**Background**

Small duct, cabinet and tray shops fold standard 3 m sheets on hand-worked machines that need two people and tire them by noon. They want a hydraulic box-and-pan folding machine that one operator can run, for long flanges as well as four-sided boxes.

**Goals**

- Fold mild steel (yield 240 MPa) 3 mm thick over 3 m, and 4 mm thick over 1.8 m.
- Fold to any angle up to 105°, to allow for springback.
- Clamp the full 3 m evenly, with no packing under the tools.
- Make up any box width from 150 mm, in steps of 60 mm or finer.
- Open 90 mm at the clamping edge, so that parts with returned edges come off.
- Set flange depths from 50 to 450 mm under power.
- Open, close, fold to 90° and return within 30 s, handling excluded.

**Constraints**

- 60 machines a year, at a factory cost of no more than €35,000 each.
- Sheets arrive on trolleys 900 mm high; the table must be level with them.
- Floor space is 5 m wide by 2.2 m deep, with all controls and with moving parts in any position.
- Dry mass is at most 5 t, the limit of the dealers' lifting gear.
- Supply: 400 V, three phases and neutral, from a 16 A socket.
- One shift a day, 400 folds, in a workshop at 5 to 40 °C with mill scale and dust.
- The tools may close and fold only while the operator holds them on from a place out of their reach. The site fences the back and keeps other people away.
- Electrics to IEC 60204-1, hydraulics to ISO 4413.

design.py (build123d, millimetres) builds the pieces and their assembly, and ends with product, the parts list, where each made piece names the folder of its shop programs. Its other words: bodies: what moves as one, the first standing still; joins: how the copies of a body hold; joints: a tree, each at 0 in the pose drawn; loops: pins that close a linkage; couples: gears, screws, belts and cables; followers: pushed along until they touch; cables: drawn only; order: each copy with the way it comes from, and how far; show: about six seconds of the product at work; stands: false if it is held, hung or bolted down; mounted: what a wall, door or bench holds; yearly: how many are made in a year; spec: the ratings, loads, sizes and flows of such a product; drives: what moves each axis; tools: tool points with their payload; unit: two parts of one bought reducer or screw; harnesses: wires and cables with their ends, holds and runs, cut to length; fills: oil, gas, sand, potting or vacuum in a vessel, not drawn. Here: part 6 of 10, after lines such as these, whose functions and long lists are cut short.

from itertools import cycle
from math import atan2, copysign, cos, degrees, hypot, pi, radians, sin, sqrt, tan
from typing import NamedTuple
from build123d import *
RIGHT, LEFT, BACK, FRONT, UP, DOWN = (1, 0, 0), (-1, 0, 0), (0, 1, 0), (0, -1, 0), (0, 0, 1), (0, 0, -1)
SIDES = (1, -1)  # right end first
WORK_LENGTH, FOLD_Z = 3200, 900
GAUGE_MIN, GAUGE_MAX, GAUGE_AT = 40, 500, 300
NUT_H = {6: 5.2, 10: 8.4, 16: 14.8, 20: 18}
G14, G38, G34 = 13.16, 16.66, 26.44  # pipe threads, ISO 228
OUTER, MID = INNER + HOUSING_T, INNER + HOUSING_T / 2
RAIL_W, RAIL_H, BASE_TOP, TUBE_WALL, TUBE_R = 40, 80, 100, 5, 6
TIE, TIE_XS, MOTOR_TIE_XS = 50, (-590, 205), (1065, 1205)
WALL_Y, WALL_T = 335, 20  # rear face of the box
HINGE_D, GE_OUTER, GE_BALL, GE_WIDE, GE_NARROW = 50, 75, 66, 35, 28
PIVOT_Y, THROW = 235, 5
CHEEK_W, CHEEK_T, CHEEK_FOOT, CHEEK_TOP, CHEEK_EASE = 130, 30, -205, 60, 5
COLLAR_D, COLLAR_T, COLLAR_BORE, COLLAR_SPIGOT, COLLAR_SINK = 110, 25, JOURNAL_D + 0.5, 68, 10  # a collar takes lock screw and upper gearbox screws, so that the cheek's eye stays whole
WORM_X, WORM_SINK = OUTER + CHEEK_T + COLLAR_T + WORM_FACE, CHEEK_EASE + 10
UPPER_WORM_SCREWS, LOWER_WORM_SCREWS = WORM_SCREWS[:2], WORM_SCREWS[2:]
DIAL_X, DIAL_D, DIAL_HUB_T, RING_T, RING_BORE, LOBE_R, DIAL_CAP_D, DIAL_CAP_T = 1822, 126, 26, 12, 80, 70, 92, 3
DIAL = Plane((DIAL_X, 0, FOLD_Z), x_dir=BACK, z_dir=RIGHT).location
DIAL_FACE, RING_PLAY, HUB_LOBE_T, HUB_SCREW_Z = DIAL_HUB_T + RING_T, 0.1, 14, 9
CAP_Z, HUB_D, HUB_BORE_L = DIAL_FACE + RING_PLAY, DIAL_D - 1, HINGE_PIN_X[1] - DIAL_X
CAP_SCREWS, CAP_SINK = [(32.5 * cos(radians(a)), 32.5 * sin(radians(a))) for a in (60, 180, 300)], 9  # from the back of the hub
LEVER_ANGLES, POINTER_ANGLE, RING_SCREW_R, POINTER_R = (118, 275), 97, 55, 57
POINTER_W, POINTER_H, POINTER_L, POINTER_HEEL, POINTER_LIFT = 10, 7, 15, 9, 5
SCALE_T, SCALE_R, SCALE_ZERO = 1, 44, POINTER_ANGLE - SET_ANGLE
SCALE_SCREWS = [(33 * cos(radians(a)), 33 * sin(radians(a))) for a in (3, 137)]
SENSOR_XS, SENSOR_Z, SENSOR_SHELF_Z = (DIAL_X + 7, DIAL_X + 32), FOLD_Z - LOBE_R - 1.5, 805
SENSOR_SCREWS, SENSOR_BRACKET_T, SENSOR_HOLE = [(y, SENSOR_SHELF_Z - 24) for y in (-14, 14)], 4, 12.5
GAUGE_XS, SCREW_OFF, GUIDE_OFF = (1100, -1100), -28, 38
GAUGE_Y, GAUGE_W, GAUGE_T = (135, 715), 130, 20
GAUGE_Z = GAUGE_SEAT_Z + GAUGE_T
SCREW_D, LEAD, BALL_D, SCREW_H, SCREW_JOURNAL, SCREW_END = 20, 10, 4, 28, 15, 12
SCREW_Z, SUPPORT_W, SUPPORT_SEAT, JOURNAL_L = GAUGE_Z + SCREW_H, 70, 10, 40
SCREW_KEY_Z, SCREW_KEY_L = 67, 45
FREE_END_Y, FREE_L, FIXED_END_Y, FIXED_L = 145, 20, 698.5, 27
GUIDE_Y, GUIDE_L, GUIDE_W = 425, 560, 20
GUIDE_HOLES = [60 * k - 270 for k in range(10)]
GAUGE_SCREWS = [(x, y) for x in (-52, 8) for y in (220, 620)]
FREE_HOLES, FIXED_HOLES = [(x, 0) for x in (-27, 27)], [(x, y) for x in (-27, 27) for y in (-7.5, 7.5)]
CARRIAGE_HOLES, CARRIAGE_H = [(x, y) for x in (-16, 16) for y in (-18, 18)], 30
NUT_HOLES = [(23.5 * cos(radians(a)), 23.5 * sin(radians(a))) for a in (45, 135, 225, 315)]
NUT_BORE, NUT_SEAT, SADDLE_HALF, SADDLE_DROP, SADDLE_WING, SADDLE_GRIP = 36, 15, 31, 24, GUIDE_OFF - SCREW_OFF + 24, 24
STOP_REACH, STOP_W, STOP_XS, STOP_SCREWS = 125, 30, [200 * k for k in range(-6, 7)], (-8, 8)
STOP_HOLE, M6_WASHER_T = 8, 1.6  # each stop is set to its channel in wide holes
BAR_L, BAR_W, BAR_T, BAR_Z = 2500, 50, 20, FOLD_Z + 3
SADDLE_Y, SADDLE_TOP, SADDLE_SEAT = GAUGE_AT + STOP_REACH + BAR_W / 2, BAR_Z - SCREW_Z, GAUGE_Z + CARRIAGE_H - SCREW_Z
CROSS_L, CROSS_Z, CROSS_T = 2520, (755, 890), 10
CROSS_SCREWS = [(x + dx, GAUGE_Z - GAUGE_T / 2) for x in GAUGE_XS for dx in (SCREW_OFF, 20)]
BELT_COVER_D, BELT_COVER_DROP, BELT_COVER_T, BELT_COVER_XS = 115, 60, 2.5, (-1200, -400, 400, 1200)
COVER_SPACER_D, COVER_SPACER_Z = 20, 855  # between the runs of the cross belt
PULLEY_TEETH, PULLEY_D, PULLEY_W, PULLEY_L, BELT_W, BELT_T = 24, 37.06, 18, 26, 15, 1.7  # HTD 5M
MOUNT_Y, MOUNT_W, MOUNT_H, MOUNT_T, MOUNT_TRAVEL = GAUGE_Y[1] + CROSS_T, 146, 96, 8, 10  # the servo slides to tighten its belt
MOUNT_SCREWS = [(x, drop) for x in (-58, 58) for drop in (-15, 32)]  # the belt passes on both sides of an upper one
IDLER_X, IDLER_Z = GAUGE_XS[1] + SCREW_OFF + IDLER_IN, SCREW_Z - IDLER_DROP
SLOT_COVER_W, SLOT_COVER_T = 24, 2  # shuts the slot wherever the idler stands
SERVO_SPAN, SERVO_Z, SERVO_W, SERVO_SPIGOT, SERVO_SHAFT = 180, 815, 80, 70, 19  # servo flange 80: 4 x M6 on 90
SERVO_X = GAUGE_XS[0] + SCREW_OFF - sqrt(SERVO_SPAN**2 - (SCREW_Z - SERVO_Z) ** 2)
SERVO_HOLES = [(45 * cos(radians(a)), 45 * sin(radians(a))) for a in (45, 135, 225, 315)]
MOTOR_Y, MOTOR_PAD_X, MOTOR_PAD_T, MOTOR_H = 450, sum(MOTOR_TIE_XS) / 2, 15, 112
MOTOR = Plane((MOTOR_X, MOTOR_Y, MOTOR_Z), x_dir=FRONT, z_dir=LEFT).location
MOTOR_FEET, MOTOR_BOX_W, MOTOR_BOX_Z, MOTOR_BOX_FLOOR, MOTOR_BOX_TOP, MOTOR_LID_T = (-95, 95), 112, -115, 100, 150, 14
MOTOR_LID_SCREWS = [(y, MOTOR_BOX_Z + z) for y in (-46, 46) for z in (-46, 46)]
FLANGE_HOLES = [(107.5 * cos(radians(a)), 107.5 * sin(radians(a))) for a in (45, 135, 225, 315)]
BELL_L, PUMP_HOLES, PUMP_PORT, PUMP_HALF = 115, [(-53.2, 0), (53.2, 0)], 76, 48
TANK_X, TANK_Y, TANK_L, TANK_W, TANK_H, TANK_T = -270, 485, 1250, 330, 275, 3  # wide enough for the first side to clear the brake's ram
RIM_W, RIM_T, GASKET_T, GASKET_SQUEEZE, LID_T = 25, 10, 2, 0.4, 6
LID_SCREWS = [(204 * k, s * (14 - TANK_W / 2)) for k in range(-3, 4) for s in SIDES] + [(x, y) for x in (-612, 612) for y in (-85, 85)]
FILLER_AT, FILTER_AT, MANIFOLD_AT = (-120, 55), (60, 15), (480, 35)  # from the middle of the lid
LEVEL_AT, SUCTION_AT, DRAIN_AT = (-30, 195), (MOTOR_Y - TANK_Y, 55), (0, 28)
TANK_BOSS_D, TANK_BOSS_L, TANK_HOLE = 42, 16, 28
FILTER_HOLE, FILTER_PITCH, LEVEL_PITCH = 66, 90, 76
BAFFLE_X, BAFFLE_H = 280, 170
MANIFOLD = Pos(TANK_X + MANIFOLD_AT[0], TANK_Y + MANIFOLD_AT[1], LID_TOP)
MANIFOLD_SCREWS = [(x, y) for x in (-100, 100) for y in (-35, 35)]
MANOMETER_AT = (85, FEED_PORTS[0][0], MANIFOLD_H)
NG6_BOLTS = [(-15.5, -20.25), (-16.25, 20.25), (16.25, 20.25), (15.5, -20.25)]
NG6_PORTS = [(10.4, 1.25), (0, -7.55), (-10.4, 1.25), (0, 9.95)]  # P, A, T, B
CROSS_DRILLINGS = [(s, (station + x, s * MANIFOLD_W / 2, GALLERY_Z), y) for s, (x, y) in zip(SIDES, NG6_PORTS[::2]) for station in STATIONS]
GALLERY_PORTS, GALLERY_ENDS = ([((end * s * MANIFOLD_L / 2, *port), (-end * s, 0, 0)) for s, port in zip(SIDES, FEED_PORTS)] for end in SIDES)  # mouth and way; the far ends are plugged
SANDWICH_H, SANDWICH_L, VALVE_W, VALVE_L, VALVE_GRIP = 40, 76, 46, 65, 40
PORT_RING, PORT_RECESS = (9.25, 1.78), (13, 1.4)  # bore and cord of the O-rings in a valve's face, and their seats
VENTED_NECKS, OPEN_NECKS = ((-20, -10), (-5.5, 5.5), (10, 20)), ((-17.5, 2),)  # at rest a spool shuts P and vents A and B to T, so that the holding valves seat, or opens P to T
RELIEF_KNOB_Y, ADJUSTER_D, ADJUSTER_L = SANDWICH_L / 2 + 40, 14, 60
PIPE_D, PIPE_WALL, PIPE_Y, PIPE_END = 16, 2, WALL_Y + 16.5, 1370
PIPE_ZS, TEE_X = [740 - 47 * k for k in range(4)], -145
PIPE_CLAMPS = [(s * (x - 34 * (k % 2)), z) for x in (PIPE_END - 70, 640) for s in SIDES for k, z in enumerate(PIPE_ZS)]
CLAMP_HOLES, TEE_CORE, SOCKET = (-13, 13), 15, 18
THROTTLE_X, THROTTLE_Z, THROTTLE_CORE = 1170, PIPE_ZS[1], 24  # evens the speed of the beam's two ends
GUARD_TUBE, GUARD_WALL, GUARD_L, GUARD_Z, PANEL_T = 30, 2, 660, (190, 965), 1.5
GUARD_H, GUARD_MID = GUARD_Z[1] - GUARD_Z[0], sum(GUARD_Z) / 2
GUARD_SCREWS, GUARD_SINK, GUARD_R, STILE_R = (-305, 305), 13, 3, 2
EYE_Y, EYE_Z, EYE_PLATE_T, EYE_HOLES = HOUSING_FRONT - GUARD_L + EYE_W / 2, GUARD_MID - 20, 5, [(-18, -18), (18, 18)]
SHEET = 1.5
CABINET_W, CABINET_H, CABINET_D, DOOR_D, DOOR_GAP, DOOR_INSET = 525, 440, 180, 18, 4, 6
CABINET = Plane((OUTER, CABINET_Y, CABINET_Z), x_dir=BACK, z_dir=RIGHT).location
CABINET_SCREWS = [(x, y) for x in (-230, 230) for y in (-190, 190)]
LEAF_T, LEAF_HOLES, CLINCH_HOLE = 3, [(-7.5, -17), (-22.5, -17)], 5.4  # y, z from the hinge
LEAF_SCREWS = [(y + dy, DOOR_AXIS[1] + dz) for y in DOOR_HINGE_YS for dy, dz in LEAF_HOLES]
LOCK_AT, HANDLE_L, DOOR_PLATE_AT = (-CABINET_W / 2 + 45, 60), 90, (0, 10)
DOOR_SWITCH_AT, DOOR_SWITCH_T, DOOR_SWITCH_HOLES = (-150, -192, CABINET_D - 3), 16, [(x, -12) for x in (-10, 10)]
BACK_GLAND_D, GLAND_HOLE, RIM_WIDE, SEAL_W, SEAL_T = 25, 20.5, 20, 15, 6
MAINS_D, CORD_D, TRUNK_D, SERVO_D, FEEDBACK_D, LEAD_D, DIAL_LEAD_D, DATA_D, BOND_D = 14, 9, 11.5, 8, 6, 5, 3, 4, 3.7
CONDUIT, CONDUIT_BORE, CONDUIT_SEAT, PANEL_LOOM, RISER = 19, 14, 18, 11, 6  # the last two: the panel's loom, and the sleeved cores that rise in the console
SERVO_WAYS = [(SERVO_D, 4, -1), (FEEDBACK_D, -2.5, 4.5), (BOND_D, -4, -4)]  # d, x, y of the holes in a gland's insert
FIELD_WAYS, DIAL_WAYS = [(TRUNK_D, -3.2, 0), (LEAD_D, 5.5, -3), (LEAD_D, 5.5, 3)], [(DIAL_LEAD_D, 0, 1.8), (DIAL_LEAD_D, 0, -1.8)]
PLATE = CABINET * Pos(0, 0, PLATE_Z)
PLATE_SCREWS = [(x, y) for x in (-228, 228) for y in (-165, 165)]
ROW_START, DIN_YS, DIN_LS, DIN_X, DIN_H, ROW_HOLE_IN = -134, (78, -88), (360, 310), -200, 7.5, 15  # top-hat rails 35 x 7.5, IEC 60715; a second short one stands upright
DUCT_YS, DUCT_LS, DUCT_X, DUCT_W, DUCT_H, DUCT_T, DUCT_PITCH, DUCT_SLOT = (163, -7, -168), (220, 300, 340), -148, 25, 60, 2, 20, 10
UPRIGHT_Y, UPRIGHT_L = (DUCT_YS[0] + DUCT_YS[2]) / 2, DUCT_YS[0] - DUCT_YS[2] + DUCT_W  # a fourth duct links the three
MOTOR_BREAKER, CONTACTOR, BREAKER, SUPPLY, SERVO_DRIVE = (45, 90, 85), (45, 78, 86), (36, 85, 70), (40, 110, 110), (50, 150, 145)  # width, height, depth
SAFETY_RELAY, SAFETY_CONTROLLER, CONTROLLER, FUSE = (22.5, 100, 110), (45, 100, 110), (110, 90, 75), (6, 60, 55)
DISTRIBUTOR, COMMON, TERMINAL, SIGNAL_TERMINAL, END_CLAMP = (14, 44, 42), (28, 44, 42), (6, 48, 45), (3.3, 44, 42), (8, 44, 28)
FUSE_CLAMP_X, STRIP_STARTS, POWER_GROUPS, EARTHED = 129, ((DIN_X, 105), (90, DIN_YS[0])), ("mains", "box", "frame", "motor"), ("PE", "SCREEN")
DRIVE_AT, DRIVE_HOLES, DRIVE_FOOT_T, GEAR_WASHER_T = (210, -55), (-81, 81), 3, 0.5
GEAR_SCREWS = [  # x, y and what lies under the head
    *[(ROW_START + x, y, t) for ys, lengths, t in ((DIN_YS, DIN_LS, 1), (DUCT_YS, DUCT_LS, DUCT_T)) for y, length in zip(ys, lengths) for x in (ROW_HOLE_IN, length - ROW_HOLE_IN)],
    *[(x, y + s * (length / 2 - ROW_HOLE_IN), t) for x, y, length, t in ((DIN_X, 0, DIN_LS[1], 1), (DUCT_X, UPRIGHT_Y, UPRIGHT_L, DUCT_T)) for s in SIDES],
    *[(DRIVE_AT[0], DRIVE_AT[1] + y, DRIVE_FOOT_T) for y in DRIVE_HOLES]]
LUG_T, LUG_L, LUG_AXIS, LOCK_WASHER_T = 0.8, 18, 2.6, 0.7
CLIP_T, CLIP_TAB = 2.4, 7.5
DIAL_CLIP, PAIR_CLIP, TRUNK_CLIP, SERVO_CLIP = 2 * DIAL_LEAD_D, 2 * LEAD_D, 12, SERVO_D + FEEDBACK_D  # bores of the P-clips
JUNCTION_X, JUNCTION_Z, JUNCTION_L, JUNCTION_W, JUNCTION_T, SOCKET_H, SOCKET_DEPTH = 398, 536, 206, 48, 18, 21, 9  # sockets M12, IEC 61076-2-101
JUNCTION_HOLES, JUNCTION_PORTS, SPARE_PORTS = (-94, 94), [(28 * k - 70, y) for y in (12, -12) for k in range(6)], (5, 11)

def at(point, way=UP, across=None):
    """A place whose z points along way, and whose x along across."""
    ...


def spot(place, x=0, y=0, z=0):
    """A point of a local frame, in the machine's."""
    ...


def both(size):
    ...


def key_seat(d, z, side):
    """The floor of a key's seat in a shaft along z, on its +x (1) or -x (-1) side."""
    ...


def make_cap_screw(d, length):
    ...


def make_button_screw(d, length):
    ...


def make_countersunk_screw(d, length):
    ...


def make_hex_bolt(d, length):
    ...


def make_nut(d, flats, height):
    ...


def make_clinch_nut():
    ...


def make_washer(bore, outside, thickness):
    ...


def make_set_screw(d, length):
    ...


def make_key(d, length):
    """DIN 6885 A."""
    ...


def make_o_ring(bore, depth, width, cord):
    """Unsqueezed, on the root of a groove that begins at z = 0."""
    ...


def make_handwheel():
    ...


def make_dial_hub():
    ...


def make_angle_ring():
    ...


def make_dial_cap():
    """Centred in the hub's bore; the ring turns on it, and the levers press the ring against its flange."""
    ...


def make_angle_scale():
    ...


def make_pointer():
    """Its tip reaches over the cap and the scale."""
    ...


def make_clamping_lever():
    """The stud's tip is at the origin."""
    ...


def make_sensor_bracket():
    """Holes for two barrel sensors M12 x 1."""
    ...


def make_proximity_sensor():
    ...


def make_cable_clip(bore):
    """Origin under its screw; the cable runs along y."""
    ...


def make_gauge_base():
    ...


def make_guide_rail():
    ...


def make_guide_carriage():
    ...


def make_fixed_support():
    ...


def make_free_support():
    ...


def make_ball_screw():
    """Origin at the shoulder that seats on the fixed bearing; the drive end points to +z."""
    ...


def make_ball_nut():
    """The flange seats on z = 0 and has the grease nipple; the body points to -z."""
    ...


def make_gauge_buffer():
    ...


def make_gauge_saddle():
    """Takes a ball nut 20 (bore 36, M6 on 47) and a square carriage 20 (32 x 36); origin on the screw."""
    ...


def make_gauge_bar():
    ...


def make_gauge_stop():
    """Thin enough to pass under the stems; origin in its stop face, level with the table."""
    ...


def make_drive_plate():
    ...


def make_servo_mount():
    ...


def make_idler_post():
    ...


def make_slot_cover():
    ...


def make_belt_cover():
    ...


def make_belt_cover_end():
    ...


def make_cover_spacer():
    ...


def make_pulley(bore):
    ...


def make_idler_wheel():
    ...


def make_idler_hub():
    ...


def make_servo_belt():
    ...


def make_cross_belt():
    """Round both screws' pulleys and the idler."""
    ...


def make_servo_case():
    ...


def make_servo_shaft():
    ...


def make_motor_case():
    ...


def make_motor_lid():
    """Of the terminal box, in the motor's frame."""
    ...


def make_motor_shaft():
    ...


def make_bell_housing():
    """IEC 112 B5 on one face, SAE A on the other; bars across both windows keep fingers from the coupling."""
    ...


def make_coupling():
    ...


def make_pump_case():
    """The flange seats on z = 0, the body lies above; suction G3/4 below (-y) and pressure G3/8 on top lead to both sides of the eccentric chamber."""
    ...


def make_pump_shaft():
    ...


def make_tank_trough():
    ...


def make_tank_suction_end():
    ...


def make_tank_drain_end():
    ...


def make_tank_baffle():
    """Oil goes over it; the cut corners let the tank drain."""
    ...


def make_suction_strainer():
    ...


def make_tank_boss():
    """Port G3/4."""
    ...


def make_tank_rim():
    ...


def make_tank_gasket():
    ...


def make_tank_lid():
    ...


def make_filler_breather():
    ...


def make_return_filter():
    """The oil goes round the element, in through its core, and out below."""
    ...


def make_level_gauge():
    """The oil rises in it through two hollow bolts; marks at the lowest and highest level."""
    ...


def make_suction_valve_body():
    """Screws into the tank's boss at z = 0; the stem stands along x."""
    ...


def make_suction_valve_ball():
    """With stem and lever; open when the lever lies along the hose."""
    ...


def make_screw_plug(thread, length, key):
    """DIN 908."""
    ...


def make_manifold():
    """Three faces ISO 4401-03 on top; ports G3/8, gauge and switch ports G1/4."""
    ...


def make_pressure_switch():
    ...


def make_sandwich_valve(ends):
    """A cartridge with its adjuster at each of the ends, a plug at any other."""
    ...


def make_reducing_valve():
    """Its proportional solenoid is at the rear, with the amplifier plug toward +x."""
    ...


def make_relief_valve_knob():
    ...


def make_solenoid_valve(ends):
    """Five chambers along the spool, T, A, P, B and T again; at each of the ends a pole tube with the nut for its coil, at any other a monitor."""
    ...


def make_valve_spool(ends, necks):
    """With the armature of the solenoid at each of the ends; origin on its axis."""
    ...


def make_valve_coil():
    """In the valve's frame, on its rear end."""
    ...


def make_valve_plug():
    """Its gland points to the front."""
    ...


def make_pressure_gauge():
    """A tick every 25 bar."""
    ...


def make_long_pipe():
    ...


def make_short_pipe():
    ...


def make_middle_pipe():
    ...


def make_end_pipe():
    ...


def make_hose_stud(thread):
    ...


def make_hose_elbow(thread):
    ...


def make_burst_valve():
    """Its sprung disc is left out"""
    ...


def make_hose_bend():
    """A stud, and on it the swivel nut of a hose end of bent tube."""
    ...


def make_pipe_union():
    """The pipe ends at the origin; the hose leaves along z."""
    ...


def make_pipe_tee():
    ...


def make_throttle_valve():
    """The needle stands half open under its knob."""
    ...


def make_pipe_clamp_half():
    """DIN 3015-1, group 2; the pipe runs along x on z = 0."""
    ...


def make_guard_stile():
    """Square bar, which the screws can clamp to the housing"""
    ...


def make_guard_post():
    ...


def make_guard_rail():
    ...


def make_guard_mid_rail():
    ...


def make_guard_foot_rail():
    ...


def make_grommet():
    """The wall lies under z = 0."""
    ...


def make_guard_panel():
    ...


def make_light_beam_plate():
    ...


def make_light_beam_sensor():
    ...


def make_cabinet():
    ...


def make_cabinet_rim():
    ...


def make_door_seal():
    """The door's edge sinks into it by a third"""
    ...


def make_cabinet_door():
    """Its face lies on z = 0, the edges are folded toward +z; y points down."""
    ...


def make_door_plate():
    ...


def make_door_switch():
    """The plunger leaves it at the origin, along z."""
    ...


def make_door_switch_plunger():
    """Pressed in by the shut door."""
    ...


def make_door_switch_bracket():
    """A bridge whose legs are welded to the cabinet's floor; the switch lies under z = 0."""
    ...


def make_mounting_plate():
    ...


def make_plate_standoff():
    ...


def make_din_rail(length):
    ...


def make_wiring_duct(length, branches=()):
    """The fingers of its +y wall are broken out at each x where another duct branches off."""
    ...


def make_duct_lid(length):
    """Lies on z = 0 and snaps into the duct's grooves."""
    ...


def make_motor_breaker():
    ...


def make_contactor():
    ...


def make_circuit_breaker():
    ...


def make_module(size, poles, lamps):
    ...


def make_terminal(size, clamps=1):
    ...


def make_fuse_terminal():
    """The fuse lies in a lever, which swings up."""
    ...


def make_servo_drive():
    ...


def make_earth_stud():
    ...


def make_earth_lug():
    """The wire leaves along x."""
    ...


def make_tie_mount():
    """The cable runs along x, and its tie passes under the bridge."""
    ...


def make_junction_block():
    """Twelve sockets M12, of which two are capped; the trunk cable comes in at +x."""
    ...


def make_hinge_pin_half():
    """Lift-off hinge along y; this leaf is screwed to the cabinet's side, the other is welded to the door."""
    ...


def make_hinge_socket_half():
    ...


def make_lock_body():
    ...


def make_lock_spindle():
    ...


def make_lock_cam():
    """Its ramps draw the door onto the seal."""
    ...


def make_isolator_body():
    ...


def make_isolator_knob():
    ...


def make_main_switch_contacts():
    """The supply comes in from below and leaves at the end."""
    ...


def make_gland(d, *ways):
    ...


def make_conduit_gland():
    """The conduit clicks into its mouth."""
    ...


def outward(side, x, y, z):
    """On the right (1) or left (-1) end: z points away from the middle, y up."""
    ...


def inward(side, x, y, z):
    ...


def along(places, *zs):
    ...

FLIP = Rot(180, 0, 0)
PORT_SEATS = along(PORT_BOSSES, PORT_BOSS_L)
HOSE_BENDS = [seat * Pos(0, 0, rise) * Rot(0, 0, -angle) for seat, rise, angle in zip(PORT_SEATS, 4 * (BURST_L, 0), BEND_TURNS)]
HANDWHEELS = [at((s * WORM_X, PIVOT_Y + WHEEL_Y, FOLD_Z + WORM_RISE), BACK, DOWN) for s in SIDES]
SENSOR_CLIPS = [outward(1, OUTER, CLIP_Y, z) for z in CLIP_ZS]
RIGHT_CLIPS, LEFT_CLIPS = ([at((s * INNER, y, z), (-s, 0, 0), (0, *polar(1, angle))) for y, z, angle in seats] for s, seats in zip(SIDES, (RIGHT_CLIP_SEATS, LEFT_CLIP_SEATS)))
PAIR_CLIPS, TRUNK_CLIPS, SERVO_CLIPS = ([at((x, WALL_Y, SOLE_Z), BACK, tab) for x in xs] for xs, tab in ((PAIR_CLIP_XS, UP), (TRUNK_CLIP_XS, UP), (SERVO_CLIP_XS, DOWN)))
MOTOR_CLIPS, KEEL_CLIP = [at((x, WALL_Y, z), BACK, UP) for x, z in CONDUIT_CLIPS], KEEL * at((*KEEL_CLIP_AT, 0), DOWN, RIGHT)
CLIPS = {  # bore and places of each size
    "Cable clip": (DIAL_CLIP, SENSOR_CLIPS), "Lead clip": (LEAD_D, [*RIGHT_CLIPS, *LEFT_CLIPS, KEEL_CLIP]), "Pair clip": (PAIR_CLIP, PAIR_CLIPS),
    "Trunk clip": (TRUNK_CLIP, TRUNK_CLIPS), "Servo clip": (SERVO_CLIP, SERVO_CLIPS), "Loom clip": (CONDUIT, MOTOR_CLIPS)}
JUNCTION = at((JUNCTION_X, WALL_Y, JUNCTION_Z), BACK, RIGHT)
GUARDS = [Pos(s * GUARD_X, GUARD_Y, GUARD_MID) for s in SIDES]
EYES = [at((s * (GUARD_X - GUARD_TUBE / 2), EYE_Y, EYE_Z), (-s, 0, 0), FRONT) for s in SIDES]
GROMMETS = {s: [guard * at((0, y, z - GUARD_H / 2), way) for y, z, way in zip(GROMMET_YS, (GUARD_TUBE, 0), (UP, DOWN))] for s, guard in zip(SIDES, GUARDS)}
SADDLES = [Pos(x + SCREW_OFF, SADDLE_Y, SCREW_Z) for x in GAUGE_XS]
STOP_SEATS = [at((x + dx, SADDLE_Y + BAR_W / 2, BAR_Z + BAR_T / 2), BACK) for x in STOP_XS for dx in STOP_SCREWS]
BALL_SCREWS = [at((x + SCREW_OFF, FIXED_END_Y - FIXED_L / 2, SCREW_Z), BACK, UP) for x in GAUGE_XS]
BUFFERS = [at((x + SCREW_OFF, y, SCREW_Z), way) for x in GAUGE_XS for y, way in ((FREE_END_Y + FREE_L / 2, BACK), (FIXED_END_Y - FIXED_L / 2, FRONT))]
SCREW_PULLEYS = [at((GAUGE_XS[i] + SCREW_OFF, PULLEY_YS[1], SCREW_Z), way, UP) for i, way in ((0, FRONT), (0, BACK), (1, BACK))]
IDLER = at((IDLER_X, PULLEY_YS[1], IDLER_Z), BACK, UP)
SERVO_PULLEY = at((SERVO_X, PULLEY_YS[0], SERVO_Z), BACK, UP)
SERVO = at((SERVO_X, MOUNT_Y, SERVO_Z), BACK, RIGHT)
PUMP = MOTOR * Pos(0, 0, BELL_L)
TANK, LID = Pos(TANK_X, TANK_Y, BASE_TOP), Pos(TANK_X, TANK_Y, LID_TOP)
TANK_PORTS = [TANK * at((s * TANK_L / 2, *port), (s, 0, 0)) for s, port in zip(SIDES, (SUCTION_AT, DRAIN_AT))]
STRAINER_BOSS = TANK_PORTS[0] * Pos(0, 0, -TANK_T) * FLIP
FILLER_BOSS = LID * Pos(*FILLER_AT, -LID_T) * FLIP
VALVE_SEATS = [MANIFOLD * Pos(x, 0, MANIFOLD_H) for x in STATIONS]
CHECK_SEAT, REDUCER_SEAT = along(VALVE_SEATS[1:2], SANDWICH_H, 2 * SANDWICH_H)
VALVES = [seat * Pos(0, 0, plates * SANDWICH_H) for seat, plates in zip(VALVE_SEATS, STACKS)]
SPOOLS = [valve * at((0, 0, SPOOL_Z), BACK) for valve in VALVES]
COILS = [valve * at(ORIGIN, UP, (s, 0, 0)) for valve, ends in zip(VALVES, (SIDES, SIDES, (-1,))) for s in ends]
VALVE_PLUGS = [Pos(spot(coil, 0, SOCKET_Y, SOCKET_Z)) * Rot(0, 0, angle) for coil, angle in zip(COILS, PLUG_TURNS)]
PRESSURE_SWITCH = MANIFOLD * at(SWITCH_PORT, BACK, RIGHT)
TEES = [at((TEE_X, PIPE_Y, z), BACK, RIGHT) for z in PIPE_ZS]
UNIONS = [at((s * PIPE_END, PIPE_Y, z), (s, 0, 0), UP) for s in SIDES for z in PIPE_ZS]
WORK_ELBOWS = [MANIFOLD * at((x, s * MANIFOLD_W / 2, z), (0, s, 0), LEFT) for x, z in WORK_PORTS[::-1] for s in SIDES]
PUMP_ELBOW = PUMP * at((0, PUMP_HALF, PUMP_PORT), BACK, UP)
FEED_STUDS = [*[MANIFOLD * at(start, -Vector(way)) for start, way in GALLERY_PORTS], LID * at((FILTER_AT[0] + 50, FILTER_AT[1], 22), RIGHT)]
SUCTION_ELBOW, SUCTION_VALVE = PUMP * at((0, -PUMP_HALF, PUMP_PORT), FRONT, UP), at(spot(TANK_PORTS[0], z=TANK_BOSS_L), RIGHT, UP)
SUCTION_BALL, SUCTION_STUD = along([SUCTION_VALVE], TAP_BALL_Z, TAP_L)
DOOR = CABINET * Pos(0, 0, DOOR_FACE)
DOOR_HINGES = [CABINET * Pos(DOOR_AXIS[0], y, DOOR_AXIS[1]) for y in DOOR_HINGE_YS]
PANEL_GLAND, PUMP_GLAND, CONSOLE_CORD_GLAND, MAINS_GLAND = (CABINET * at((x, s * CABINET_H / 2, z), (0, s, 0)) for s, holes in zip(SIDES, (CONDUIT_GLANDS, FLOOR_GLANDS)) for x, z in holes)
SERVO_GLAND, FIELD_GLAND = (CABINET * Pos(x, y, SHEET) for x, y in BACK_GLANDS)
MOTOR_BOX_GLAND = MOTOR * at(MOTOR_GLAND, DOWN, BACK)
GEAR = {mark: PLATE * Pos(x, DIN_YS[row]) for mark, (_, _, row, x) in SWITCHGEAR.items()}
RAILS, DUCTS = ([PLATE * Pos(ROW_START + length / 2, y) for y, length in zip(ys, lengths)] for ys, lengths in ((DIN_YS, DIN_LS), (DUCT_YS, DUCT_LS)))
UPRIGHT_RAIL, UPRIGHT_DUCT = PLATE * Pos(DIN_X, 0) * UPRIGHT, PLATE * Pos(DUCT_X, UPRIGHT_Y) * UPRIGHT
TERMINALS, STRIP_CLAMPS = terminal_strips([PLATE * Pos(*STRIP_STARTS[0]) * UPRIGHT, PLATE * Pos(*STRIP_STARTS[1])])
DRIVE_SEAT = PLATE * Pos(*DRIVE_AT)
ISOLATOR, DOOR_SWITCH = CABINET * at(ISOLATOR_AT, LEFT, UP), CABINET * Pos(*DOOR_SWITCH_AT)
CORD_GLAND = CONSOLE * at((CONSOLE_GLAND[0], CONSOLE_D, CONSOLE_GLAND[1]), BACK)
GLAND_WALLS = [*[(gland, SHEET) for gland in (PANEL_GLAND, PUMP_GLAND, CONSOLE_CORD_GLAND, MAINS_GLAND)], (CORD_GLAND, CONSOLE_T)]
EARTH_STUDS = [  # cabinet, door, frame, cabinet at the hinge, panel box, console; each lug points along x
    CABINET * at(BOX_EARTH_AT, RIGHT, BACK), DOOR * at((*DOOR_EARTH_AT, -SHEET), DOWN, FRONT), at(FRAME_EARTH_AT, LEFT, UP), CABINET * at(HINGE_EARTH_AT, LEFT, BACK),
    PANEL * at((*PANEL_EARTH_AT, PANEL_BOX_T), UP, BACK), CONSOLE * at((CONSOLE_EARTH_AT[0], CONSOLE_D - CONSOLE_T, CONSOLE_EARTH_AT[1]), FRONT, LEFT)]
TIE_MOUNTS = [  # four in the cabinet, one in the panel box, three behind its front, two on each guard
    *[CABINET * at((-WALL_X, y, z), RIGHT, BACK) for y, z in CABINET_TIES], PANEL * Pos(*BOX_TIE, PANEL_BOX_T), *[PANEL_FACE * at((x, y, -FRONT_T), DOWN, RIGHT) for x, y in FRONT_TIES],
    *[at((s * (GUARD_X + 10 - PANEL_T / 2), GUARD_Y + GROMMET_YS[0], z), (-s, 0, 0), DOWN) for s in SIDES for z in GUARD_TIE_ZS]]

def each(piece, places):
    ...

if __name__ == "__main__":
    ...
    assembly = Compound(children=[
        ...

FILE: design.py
        *each(make_cap_screw(8, 25), [inward(s, OUTER + CHEEK_T + COLLAR_SINK, PIVOT_Y + y, FOLD_Z + z) for s in SIDES for y, z in UPPER_WORM_SCREWS]),  # Gearbox screw
        *each(make_cap_screw(8, 50), [inward(s, OUTER + WORM_SINK, PIVOT_Y + y, FOLD_Z + z) for s in SIDES for y, z in LOWER_WORM_SCREWS]),  # Collar screw
        *each(make_handwheel(), HANDWHEELS),  # Handwheel
        *each(make_set_screw(6, 8), [place * at((-15, 0, 6), LEFT) for place in HANDWHEELS]),  # Handwheel set screw

        DIAL * make_dial_hub(),  # Dial hub-1
        DIAL * at((0, HINGE_D / 2 + 16, HUB_SCREW_Z), BACK) * make_set_screw(8, 16),  # Dial set screw-1
        DIAL * Pos(0, 0, DIAL_HUB_T) * make_angle_ring(),  # Angle ring-1
        DIAL * make_dial_cap(),  # Dial cap-1
        *each(make_cap_screw(6, 25), [DIAL * at((x, y, CAP_SINK), DOWN) for x, y in CAP_SCREWS]),  # Dial cap screw
        DIAL * Pos(0, 0, CAP_Z + DIAL_CAP_T) * make_angle_scale(),  # Angle scale-1
        *each(make_cap_screw(4, 8), [DIAL * Pos(x, y, CAP_Z + DIAL_CAP_T + SCALE_T) for x, y in SCALE_SCREWS]),  # Scale screw
        DIAL * Rot(0, 0, POINTER_ANGLE) * Pos(POINTER_R, 0, DIAL_FACE) * make_pointer(),  # Pointer-1
        DIAL * Rot(0, 0, POINTER_ANGLE) * Pos(POINTER_R, 0, DIAL_FACE + POINTER_H) * make_cap_screw(4, 16),  # Pointer screw-1
        *each(make_clamping_lever(), [DIAL * Rot(0, 0, a) * Pos(RING_SCREW_R, 0, DIAL_HUB_T) * Rot(0, 0, 95 * s) for s, a in zip(SIDES, LEVER_ANGLES)]),  # Clamping lever
        Pos(OUTER, 0, SENSOR_SHELF_Z) * make_sensor_bracket(),  # Sensor bracket-1
        *each(make_cap_screw(5, 12), [outward(1, OUTER + SENSOR_BRACKET_T, y, z) for y, z in SENSOR_SCREWS]),  # Sensor bracket screw
        *each(make_proximity_sensor(), [Pos(x, 0, SENSOR_Z) for x in SENSOR_XS]),  # Proximity sensor
        *each(make_nut(12, 17, 4), [at((x, 0, SENSOR_SHELF_Z + z), UP, BACK) for x in SENSOR_XS for z in (0, -SENSOR_BRACKET_T - 4)]),  # Sensor nut
        *each(make_cable_clip(DIAL_CLIP), SENSOR_CLIPS),  # Cable clip
        *each(make_cable_clip(LEAD_D), [*RIGHT_CLIPS, *LEFT_CLIPS, KEEL_CLIP]),  # Lead clip
        *each(make_cable_clip(PAIR_CLIP), PAIR_CLIPS),  # Pair clip
        *each(make_cable_clip(TRUNK_CLIP), TRUNK_CLIPS),  # Trunk clip
        *each(make_cable_clip(SERVO_CLIP), SERVO_CLIPS),  # Servo clip
        *each(make_cable_clip(CONDUIT), MOTOR_CLIPS),  # Loom clip
        *each(make_cap_screw(4, 8), [place * Pos(0, 0, CLIP_T) for _, places in CLIPS.values() for place in places]),  # Cable clip screw
        *each(make_tie_mount(), TIE_MOUNTS),  # Tie mount
        JUNCTION * make_junction_block(),  # Junction block-1
        *each(make_cap_screw(4, 25), [JUNCTION * Pos(x, 0, JUNCTION_T) for x in JUNCTION_HOLES]),  # Junction block screw

        *each(make_gauge_base(), [Pos(x, 0, GAUGE_Z) for x in GAUGE_XS]),  # Gauge base
        *each(make_cap_screw(8, 25), [Pos(x + dx, y, GAUGE_Z - 9) for x in GAUGE_XS for dx, y in GAUGE_SCREWS]),  # Gauge base screw
        *each(make_guide_rail(), [Pos(x + GUIDE_OFF, GUIDE_Y, GAUGE_Z) for x in GAUGE_XS]),  # Guide rail
        *each(make_cap_screw(5, 20), [Pos(x + GUIDE_OFF, GUIDE_Y + y, GAUGE_Z + 9) for x in GAUGE_XS for y in GUIDE_HOLES]),  # Guide rail screw
        *each(make_guide_carriage(), [Pos(x + GUIDE_OFF, SADDLE_Y, GAUGE_Z) for x in GAUGE_XS]),  # Guide carriage
        *each(make_fixed_support(), [Pos(x + SCREW_OFF, FIXED_END_Y, SCREW_Z) for x in GAUGE_XS]),  # Fixed support
        *each(make_free_support(), [Pos(x + SCREW_OFF, FREE_END_Y, SCREW_Z) for x in GAUGE_XS]),  # Free support
        *each(make_gauge_buffer(), BUFFERS),  # Gauge buffer
        *each(make_cap_screw(6, 50), [Pos(x + SCREW_OFF + dx, y + dy, SCREW_Z + SUPPORT_SEAT) for x in GAUGE_XS for y, holes in ((FREE_END_Y, FREE_HOLES), (FIXED_END_Y, FIXED_HOLES)) for dx, dy in holes]),  # Support screw
        *each(make_ball_screw(), BALL_SCREWS),  # Ball screw
        *each(make_key(SCREW_END, SCREW_KEY_L), [place * key_seat(SCREW_END, SCREW_KEY_Z, -1) for place in BALL_SCREWS]),  # Pulley key
        *each(make_nut(SCREW_JOURNAL, 22, 10), [at((x + SCREW_OFF, FIXED_END_Y + FIXED_L / 2, SCREW_Z), BACK) for x in GAUGE_XS]),  # Ball screw locknut
        *each(make_ball_nut(), [place * at((0, NUT_SEAT, 0), BACK, RIGHT) for place in SADDLES]),  # Ball nut
        *each(make_button_screw(6, 20), [place * at((x, BAR_W / 2, z), BACK) for place in SADDLES for x, z in NUT_HOLES]),  # Ball nut screw
        *each(make_gauge_saddle(), SADDLES),  # Gauge saddle
        *each(make_cap_screw(5, 30), [Pos(x + GUIDE_OFF + dx, SADDLE_Y + dy, GAUGE_Z + CARRIAGE_H + SADDLE_GRIP) for x in GAUGE_XS for dx, dy in CARRIAGE_HOLES]),  # Saddle screw
        Pos(0, SADDLE_Y, BAR_Z) * make_gauge_bar(),  # Gauge bar-1
        *each(make_cap_screw(8, 25), [Pos(x + dx, SADDLE_Y, BAR_Z + BAR_T - 9) for x in GAUGE_XS for dx in (SCREW_OFF, GUIDE_OFF)]),  # Gauge bar screw
        *each(make_gauge_stop(), [Pos(x, GAUGE_AT, FOLD_Z) for x in STOP_XS]),  # Gauge stop
        *each(make_washer(6.4, 12, M6_WASHER_T), STOP_SEATS),  # Gauge stop washer
        *each(make_cap_screw(6, 60), along(STOP_SEATS, M6_WASHER_T)),  # Gauge stop screw
        Pos(0, GAUGE_Y[1], 0) * make_drive_plate(),  # Drive plate-1
        *each(make_cap_screw(8, 25), [at((x, MOUNT_Y, z), BACK) for x, z in CROSS_SCREWS]),  # Drive plate screw
        SERVO * make_servo_mount(),  # Servo mount-1
        *each(make_washer(6.4, 12, M6_WASHER_T), [SERVO * Pos(x, y, MOUNT_T) for x, y in MOUNT_SCREWS]),  # Servo mount washer
        *each(make_cap_screw(6, 20), [SERVO * Pos(x, y, MOUNT_T + M6_WASHER_T) for x, y in MOUNT_SCREWS]),  # Servo mount screw
        SERVO * make_servo_case(),  # Servo motor case-1
        at(spot(SERVO), BACK, UP) * make_servo_shaft(),  # Servo motor shaft-1
        *each(make_cap_screw(6, 16), [SERVO * at((x, y, -8), DOWN) for x, y in SERVO_HOLES]),  # Servo screw
        SERVO_PULLEY * make_pulley(SERVO_SHAFT),  # Servo pulley-1
        *each(make_pulley(SCREW_END), SCREW_PULLEYS),  # Screw pulley
        SERVO_PULLEY * at((14.5, 0, PULLEY_L - 5), RIGHT) * make_set_screw(4, 5),  # Servo set screw-1
        *each(make_set_screw(4, 10), [place * at((SCREW_END / 2 + 10, 0, PULLEY_L - 5), RIGHT) for place in SCREW_PULLEYS]),  # Pulley set screw
        at((IDLER_X, MOUNT_Y, IDLER_Z), BACK) * make_idler_post(),  # Idler post-1
        IDLER * make_idler_hub(),  # Idler hub-1
        IDLER * make_idler_wheel(),  # Idler wheel-1
        IDLER * Pos(0, 0, PULLEY_W + 1) * make_cap_screw(10, 70),  # Idler bolt-1
        at((IDLER_X, GAUGE_Y[1], IDLER_Z), FRONT, UP) * make_slot_cover(),  # Slot cover-1
        at((IDLER_X, GAUGE_Y[1] - SLOT_COVER_T, IDLER_Z), FRONT) * make_nut(10, 16, NUT_H[10]),  # Idler nut-1
        at(spot(SERVO_PULLEY, z=1.5), BACK, (GAUGE_XS[0] + SCREW_OFF - SERVO_X, 0, SCREW_Z - SERVO_Z)) * make_servo_belt(),  # Servo belt-1
        at(spot(SCREW_PULLEYS[1], z=1.5), BACK, LEFT) * make_cross_belt(),  # Cross belt-1
        Pos(0, MOUNT_Y, CROSS_Z[0]) * make_belt_cover(),  # Belt cover-1
        *each(make_belt_cover_end(), [Pos(x, MOUNT_Y, CROSS_Z[0]) for x in both(CROSS_L - BELT_COVER_T)]),  # Belt cover end
        *each(make_cover_spacer(), [at((x, MOUNT_Y, COVER_SPACER_Z), BACK) for x in BELT_COVER_XS]),  # Cover spacer
        *each(make_cap_screw(8, 25), [at((x, GAUGE_Y[1], COVER_SPACER_Z), FRONT) for x in BELT_COVER_XS]),  # Belt cover screw

        MOTOR * make_motor_case(),  # Pump motor case-1
        MOTOR * make_motor_shaft(),  # Pump motor shaft-1
        MOTOR * make_motor_lid(),  # Terminal box lid-1
        *each(make_cap_screw(5, 20), [MOTOR * at((MOTOR_BOX_TOP + MOTOR_LID_T, y, z), RIGHT) for y, z in MOTOR_LID_SCREWS]),  # Terminal box screw
        *each(make_hex_bolt(10, 25), [Pos(x, MOTOR_Y + y, BASE_TOP + MOTOR_PAD_T + 14) for y in MOTOR_FEET for x in MOTOR_TIE_XS]),  # Motor bolt
        MOTOR * make_bell_housing(),  # Bell housing-1
        *each(make_hex_bolt(12, 30), [MOTOR * at((x, y, -14), DOWN, (-y, x, 0)) for x, y in FLANGE_HOLES]),  # Flange bolt
        MOTOR * Pos(0, 0, 22) * make_coupling(),  # Pump coupling-1
        MOTOR * at((-30, 0, 44), LEFT) * make_set_screw(8, 16),  # Coupling set screw-1
        PUMP * make_pump_case(),  # Vane pump case-1
        PUMP * make_pump_shaft(),  # Vane pump shaft-1
        *each(make_cap_screw(10, 25), [PUMP * Pos(x, y, 11) for x, y in PUMP_HOLES]),  # Pump screw
        TANK * make_tank_trough(),  # Tank trough-1
        TANK * Pos((TANK_L - TANK_T) / 2, 0, 0) * make_tank_suction_end(),  # Tank suction end-1
        TANK * Pos((TANK_T - TANK_L) / 2, 0, 0) * make_tank_drain_end(),  # Tank drain end-1
        TANK * Pos(BAFFLE_X, 0, 0) * make_tank_baffle(),  # Tank baffle-1
        *each(make_tank_boss(), TANK_PORTS + [STRAINER_BOSS, FILLER_BOSS]),  # Tank boss
        STRAINER_BOSS * Pos(0, 0, TANK_BOSS_L) * make_suction_strainer(),  # Suction strainer-1

        TANK_PORTS[1] * Pos(0, 0, TANK_BOSS_L) * make_screw_plug(G34, 14, 12),  # Drain plug-1
        TANK * Pos(0, 0, TANK_H) * make_tank_rim(),  # Tank rim-1
        TANK * Pos(0, 0, TANK_H + RIM_T) * make_tank_gasket(),  # Tank gasket-1
        LID * Pos(0, 0, -LID_T) * make_tank_lid(),  # Tank lid-1
        *each(make_countersunk_screw(6, 16), [LID * Pos(x, y) for x, y in LID_SCREWS]),  # Lid bolt
        LID * Pos(*FILLER_AT) * make_filler_breather(),  # Filler breather-1
        LID * Pos(*FILTER_AT) * make_return_filter(),  # Return filter-1
        *each(make_cap_screw(6, 16), [LID * Pos(FILTER_AT[0], FILTER_AT[1] + y, 10) for y in both(FILTER_PITCH)]),  # Filter screw
        TANK * at((LEVEL_AT[0], TANK_W / 2, LEVEL_AT[1]), BACK, LEFT) * make_level_gauge(),  # Oil level gauge-1
        *each(make_nut(10, 16, NUT_H[10]), [TANK * at((LEVEL_AT[0], TANK_W / 2 - TANK_T, LEVEL_AT[1] + z), FRONT) for z in both(LEVEL_PITCH)]),  # Level gauge nut
        MANIFOLD * make_manifold(),  # Manifold-1
        *each(make_cap_screw(8, 20), [MANIFOLD * at((x, y, -LID_T), DOWN) for x, y in MANIFOLD_SCREWS]),  # Manifold screw
        VALVE_SEATS[0] * make_sandwich_valve(SIDES),  # Counterbalance valve-1
        VALVE_SEATS[1] * make_sandwich_valve((1,)),  # Overload valve-1
        CHECK_SEAT * make_sandwich_valve(()),  # Pilot check valve-1
        REDUCER_SEAT * make_reducing_valve(),  # Reducing valve-1
        VALVE_SEATS[2] * make_sandwich_valve((1,)),  # Relief valve-1
        VALVE_SEATS[2] * at((0, RELIEF_KNOB_Y, SANDWICH_H / 2), BACK) * make_relief_valve_knob(),  # Relief valve knob-1
        *each(make_solenoid_valve(SIDES), VALVES[:2]),  # Directional valve
        *each(make_valve_spool(SIDES, VENTED_NECKS), SPOOLS[:2]),  # Directional valve spool
        *each(make_valve_coil(), COILS[:4]),  # Directional valve coil
        *each(make_valve_plug(), VALVE_PLUGS[:4]),  # Directional valve plug
        VALVES[2] * make_solenoid_valve((-1,)),  # Unloading valve-1
        SPOOLS[2] * make_valve_spool((-1,), OPEN_NECKS),  # Unloading valve spool-1
        COILS[4] * make_valve_coil(),  # Unloading valve coil-1
        VALVE_PLUGS[4] * make_valve_plug(),  # Unloading valve plug-1
        *each(make_o_ring(PORT_RING[0], 0, PORT_RECESS[1], PORT_RING[1]), [place * Pos(*port) for place in (*VALVE_SEATS, CHECK_SEAT, REDUCER_SEAT, *VALVES) for port in NG6_PORTS]),  # Valve O-ring
        *each(make_cap_screw(5, 90), [place * Pos(x, y, VALVE_GRIP) for place in VALVES[::2] for x, y in NG6_BOLTS]),  # Valve screw
        *each(make_cap_screw(5, 170), [VALVES[1] * Pos(x, y, VALVE_GRIP) for x, y in NG6_BOLTS]),  # Long valve screw
        MANIFOLD * Pos(*MANOMETER_AT) * make_pressure_gauge(),  # Pressure gauge-1
        PRESSURE_SWITCH * make_pressure_switch(),  # Pressure switch-1
        *each(make_set_screw(8, 8), [MANIFOLD * at(start, (0, s, 0)) for s, start, _ in CROSS_DRILLINGS]),  # Gallery plug
        *each(make_screw_plug(G14, 12, 6), [MANIFOLD * at(start, -Vector(way)) for start, way in GALLERY_ENDS]),  # End plug

        *each(make_short_pipe(), [at((TEE_X - TEE_CORE, PIPE_Y, z), LEFT) for z in PIPE_ZS]),  # Short pipe
        *each(make_long_pipe(), [at((TEE_X + TEE_CORE, PIPE_Y, z), RIGHT) for z in PIPE_ZS if z != THROTTLE_Z]),  # Long pipe
        at((TEE_X + TEE_CORE, PIPE_Y, THROTTLE_Z), RIGHT) * make_middle_pipe(),  # Middle pipe-1
        at((THROTTLE_X, PIPE_Y, THROTTLE_Z), (0, 1, 1), RIGHT) * make_throttle_valve(),  # Throttle valve-1
        at((THROTTLE_X + THROTTLE_CORE, PIPE_Y, THROTTLE_Z), RIGHT) * make_end_pipe(),  # End pipe-1
        *each(make_pipe_tee(), TEES),  # Pipe tee
        *each(make_pipe_union(), UNIONS),  # Pipe union
        *each(make_pipe_clamp_half(), [at((x, PIPE_Y, z), way, RIGHT) for way in (FRONT, BACK) for x, z in PIPE_CLAMPS]),  # Pipe clamp half
        *each(make_cap_screw(6, 50), [at((x, 2 * PIPE_Y - WALL_Y, z + dz), BACK) for x, z in PIPE_CLAMPS for dz in CLAMP_HOLES]),  # Pipe clamp screw
        *each(make_burst_valve(), PORT_SEATS[::2]),  # Burst valve
        *each(make_hose_bend(), HOSE_BENDS),  # Hose bend
        *each(make_hose_elbow(G38), [*WORK_ELBOWS, PUMP_ELBOW]),  # Hose elbow
        *each(make_hose_stud(G38), FEED_STUDS),  # Hose stud
        SUCTION_ELBOW * make_hose_elbow(G34),  # Suction elbow-1
        SUCTION_VALVE * make_suction_valve_body(),  # Suction valve body-1
        SUCTION_BALL * make_suction_valve_ball(),  # Suction valve ball-1
        SUCTION_STUD * make_hose_stud(G34),  # Suction stud-1

        *each(make_guard_stile(), [place * Pos(0, (GUARD_L - GUARD_TUBE) / 2, 0) for place in GUARDS]),  # Guard stile
        *each(make_guard_post(), [place * FLIP * Pos(0, (GUARD_L - GUARD_TUBE) / 2, 0) for place in GUARDS]),  # Guard post
        *each(make_guard_rail(), [place * Rot(90, 0, 0) * Pos(0, (GUARD_H - GUARD_TUBE) / 2, 0) for place in GUARDS]),  # Guard rail
        *each(make_guard_foot_rail(), [place * Rot(-90, 0, 0) * Pos(0, (GUARD_H - GUARD_TUBE) / 2, 0) for place in GUARDS]),  # Guard foot rail
        *each(make_guard_mid_rail(), [place * Rot(90, 0, 0) for place in GUARDS]),  # Guard mid rail
        *each(make_grommet(), GROMMETS[1] + GROMMETS[-1]),  # Grommet
        *each(make_guard_panel(), [place * Pos(10 * side, 0, s * (GUARD_H - GUARD_TUBE) / 4) for side, place in zip(SIDES, GUARDS) for s in SIDES]),  # Guard panel
        *each(make_cap_screw(10, 30), [place * at((0, GUARD_L / 2 - GUARD_TUBE + GUARD_SINK, z), FRONT) for place in GUARDS for z in GUARD_SCREWS]),  # Guard screw
        *each(make_light_beam_plate(), EYES),  # Light beam plate
        *each(make_light_beam_sensor(), [place * Pos(0, 0, EYE_PLATE_T) for place in EYES]),  # Light beam sensor
        *each(make_cap_screw(4, 20), [place * Pos(x, y, EYE_PLATE_T + 16) for place in EYES for x, y in EYE_HOLES]),  # Light beam screw

        CABINET * make_cabinet(),  # Cabinet-1
        CABINET * Pos(0, 0, CABINET_D) * make_cabinet_rim(),  # Cabinet rim-1
        CABINET * Pos(0, 0, CABINET_D + SHEET) * make_door_seal(),  # Door seal-1
        *each(make_cap_screw(8, 16), [CABINET * Pos(x, y, SHEET) for x, y in CABINET_SCREWS]),  # Cabinet screw
        *each(make_plate_standoff(), [CABINET * Pos(x, y, SHEET) for x, y in PLATE_SCREWS]),  # Plate standoff
        PLATE * make_mounting_plate(),  # Mounting plate-1
        *each(make_cap_screw(6, 12), [PLATE * Pos(x, y) for x, y in PLATE_SCREWS]),  # Mounting plate screw
        RAILS[0] * make_din_rail(DIN_LS[0]),  # DIN rail-1
        *each(make_din_rail(DIN_LS[1]), [RAILS[1], UPRIGHT_RAIL]),  # Short DIN rail
        DUCTS[0] * make_wiring_duct(DUCT_LS[0]),  # Top duct-1
        DUCTS[1] * make_wiring_duct(DUCT_LS[1]),  # Middle duct-1
        DUCTS[2] * make_wiring_duct(DUCT_LS[2]),  # Wiring duct-1
        UPRIGHT_DUCT * make_wiring_duct(UPRIGHT_L, [UPRIGHT_Y - y for y in DUCT_YS]),  # Upright duct-1
        DUCTS[0] * Pos(0, 0, DUCT_H) * make_duct_lid(DUCT_LS[0]),  # Top duct lid-1
        DUCTS[1] * Pos(0, 0, DUCT_H) * make_duct_lid(DUCT_LS[1]),  # Middle duct lid-1
        DUCTS[2] * Pos(0, 0, DUCT_H) * make_duct_lid(DUCT_LS[2]),  # Duct lid-1
        UPRIGHT_DUCT * Pos(0, 0, DUCT_H) * make_duct_lid(UPRIGHT_L),  # Upright duct lid-1
        *each(make_washer(4.3, 8, GEAR_WASHER_T), [PLATE * Pos(*seat) for seat in GEAR_SCREWS]),  # Switchgear lock washer
        *each(make_cap_screw(4, 8), [PLATE * Pos(x, y, z + GEAR_WASHER_T) for x, y, z in GEAR_SCREWS]),  # Switchgear screw
        GEAR["Q2"] * make_motor_breaker(),  # Motor breaker-1
        *each(make_contactor(), [GEAR["K1"], GEAR["K2"]]),  # Contactor
        *each(make_circuit_breaker(), [GEAR["F1"], GEAR["F2"]]),  # Circuit breaker
        GEAR["K3"] * make_module(SAFETY_RELAY, 4, 3),  # Safety relay-1
        GEAR["A2"] * make_module(SAFETY_CONTROLLER, 8, 6),  # Safety controller-1
        GEAR["G1"] * make_module(SUPPLY, 4, 1),  # Power supply-1
        GEAR["A1"] * make_module(CONTROLLER, 21, 14),  # Controller-1
        *each(make_terminal(DISTRIBUTOR, 4), [GEAR["XC"], GEAR["XS"]]),  # Distributor
        GEAR["X0"] * make_terminal(COMMON, 8),  # Common distributor-1
        GEAR["F3"] * make_fuse_terminal(),  # Valve fuse-1
        GEAR["F4"] * make_fuse_terminal(),  # Control fuse-1
        GEAR["F5"] * make_fuse_terminal(),  # Sensor fuse-1
        *each(make_terminal(TERMINAL), [t.seat for t in TERMINALS if t.piece == "Terminal"]),  # Terminal
        *each(make_terminal(TERMINAL), [t.seat for t in TERMINALS if t.piece == "Earth terminal"]),  # Earth terminal
        *each(make_terminal(SIGNAL_TERMINAL), [t.seat for t in TERMINALS if t.piece == "Signal terminal"]),  # Signal terminal
        *each(make_terminal(SIGNAL_TERMINAL), [t.seat for t in TERMINALS if t.piece == "Signal earth terminal"]),  # Signal earth terminal
        *each(make_terminal(END_CLAMP), [*STRIP_CLAMPS, PLATE * Pos(FUSE_CLAMP_X, DIN_YS[1])]),  # End clamp
        DRIVE_SEAT * make_servo_drive(),  # Servo drive-1
        *each(make_earth_stud(), EARTH_STUDS),  # Earth stud
        *each(make_earth_lug(), [place * Pos(0, 0, 2) for place in EARTH_STUDS]),  # Earth lug
        *each(make_washer(6.4, 11, LOCK_WASHER_T), [place * Pos(0, 0, 2 + LUG_T) for place in EARTH_STUDS]),  # Earth washer
        *each(make_nut(6, 10, NUT_H[6]), [place * Pos(0, 0, 2 + LUG_T + LOCK_WASHER_T) for place in EARTH_STUDS]),  # Earth nut
        DOOR * FLIP * make_cabinet_door(),  # Cabinet door-1
        DOOR * Pos(*DOOR_PLATE_AT) * make_door_plate(),  # Door plate-1
        DOOR_SWITCH * at((0, -DOOR_SWITCH_T / 2, DOOR_SWITCH_HOLES[0][1]), FRONT, RIGHT) * make_door_switch_bracket(),  # Door switch bracket-1
        DOOR_SWITCH * make_door_switch(),  # Door switch-1
        DOOR_SWITCH * make_door_switch_plunger(),  # Door switch plunger-1
        *each(make_cap_screw(4, 20), [DOOR_SWITCH * at((x, DOOR_SWITCH_T / 2, z), BACK) for x, z in DOOR_SWITCH_HOLES]),  # Door switch screw
        *each(make_hinge_pin_half(), DOOR_HINGES),  # Door hinge pin half
        *each(make_hinge_socket_half(), DOOR_HINGES),  # Door hinge socket half
        *each(make_clinch_nut(), [CABINET * at((CABINET_W / 2 - SHEET, y, z), LEFT) for y, z in LEAF_SCREWS]),  # Door hinge nut
        *each(make_cap_screw(4, 8), [CABINET * at((CABINET_W / 2 + LEAF_T, y, z), RIGHT) for y, z in LEAF_SCREWS]),  # Door hinge screw
        DOOR * Pos(*LOCK_AT) * make_lock_body(),  # Door lock body-1
        DOOR * Pos(*LOCK_AT) * make_lock_spindle(),  # Door lock spindle-1
        CABINET * Pos(*LOCK_AT, CABINET_D) * make_lock_cam(),  # Door lock cam-1
        CABINET * at((*LOCK_AT, CABINET_D - 3), DOWN) * make_hex_bolt(6, 10),  # Door lock bolt-1
        DOOR * at((*LOCK_AT, -SHEET), DOWN) * make_nut(22, 27, 5),  # Door lock nut-1
        ISOLATOR * make_isolator_body(),  # Main switch plate-1
        ISOLATOR * make_isolator_knob(),  # Main switch knob-1
        ISOLATOR * Pos(0, 0, -SHEET) * make_main_switch_contacts(),  # Main switch contacts-1
        *each(make_conduit_gland(), [PANEL_GLAND, PUMP_GLAND, MOTOR_BOX_GLAND]),  # Conduit gland
        *each(make_gland(20, (CORD_D, 0, 0)), [CONSOLE_CORD_GLAND, CORD_GLAND]),  # Cable gland
        MAINS_GLAND * make_gland(20, (MAINS_D, 0, 0)),  # Mains gland-1
        *each(make_nut(20, 25, 5), [place * at((0, 0, -t), DOWN) for place, t in GLAND_WALLS]),  # Gland nut
        SERVO_GLAND * make_gland(BACK_GLAND_D, *SERVO_WAYS),  # Servo cable gland-1
        FIELD_GLAND * make_gland(BACK_GLAND_D, *FIELD_WAYS),  # Field cable gland-1
        *each(make_nut(BACK_GLAND_D, 30, 5), [place * Pos(0, 0, -SHEET) * FLIP for place in (SERVO_GLAND, FIELD_GLAND)]),  # Back gland nut
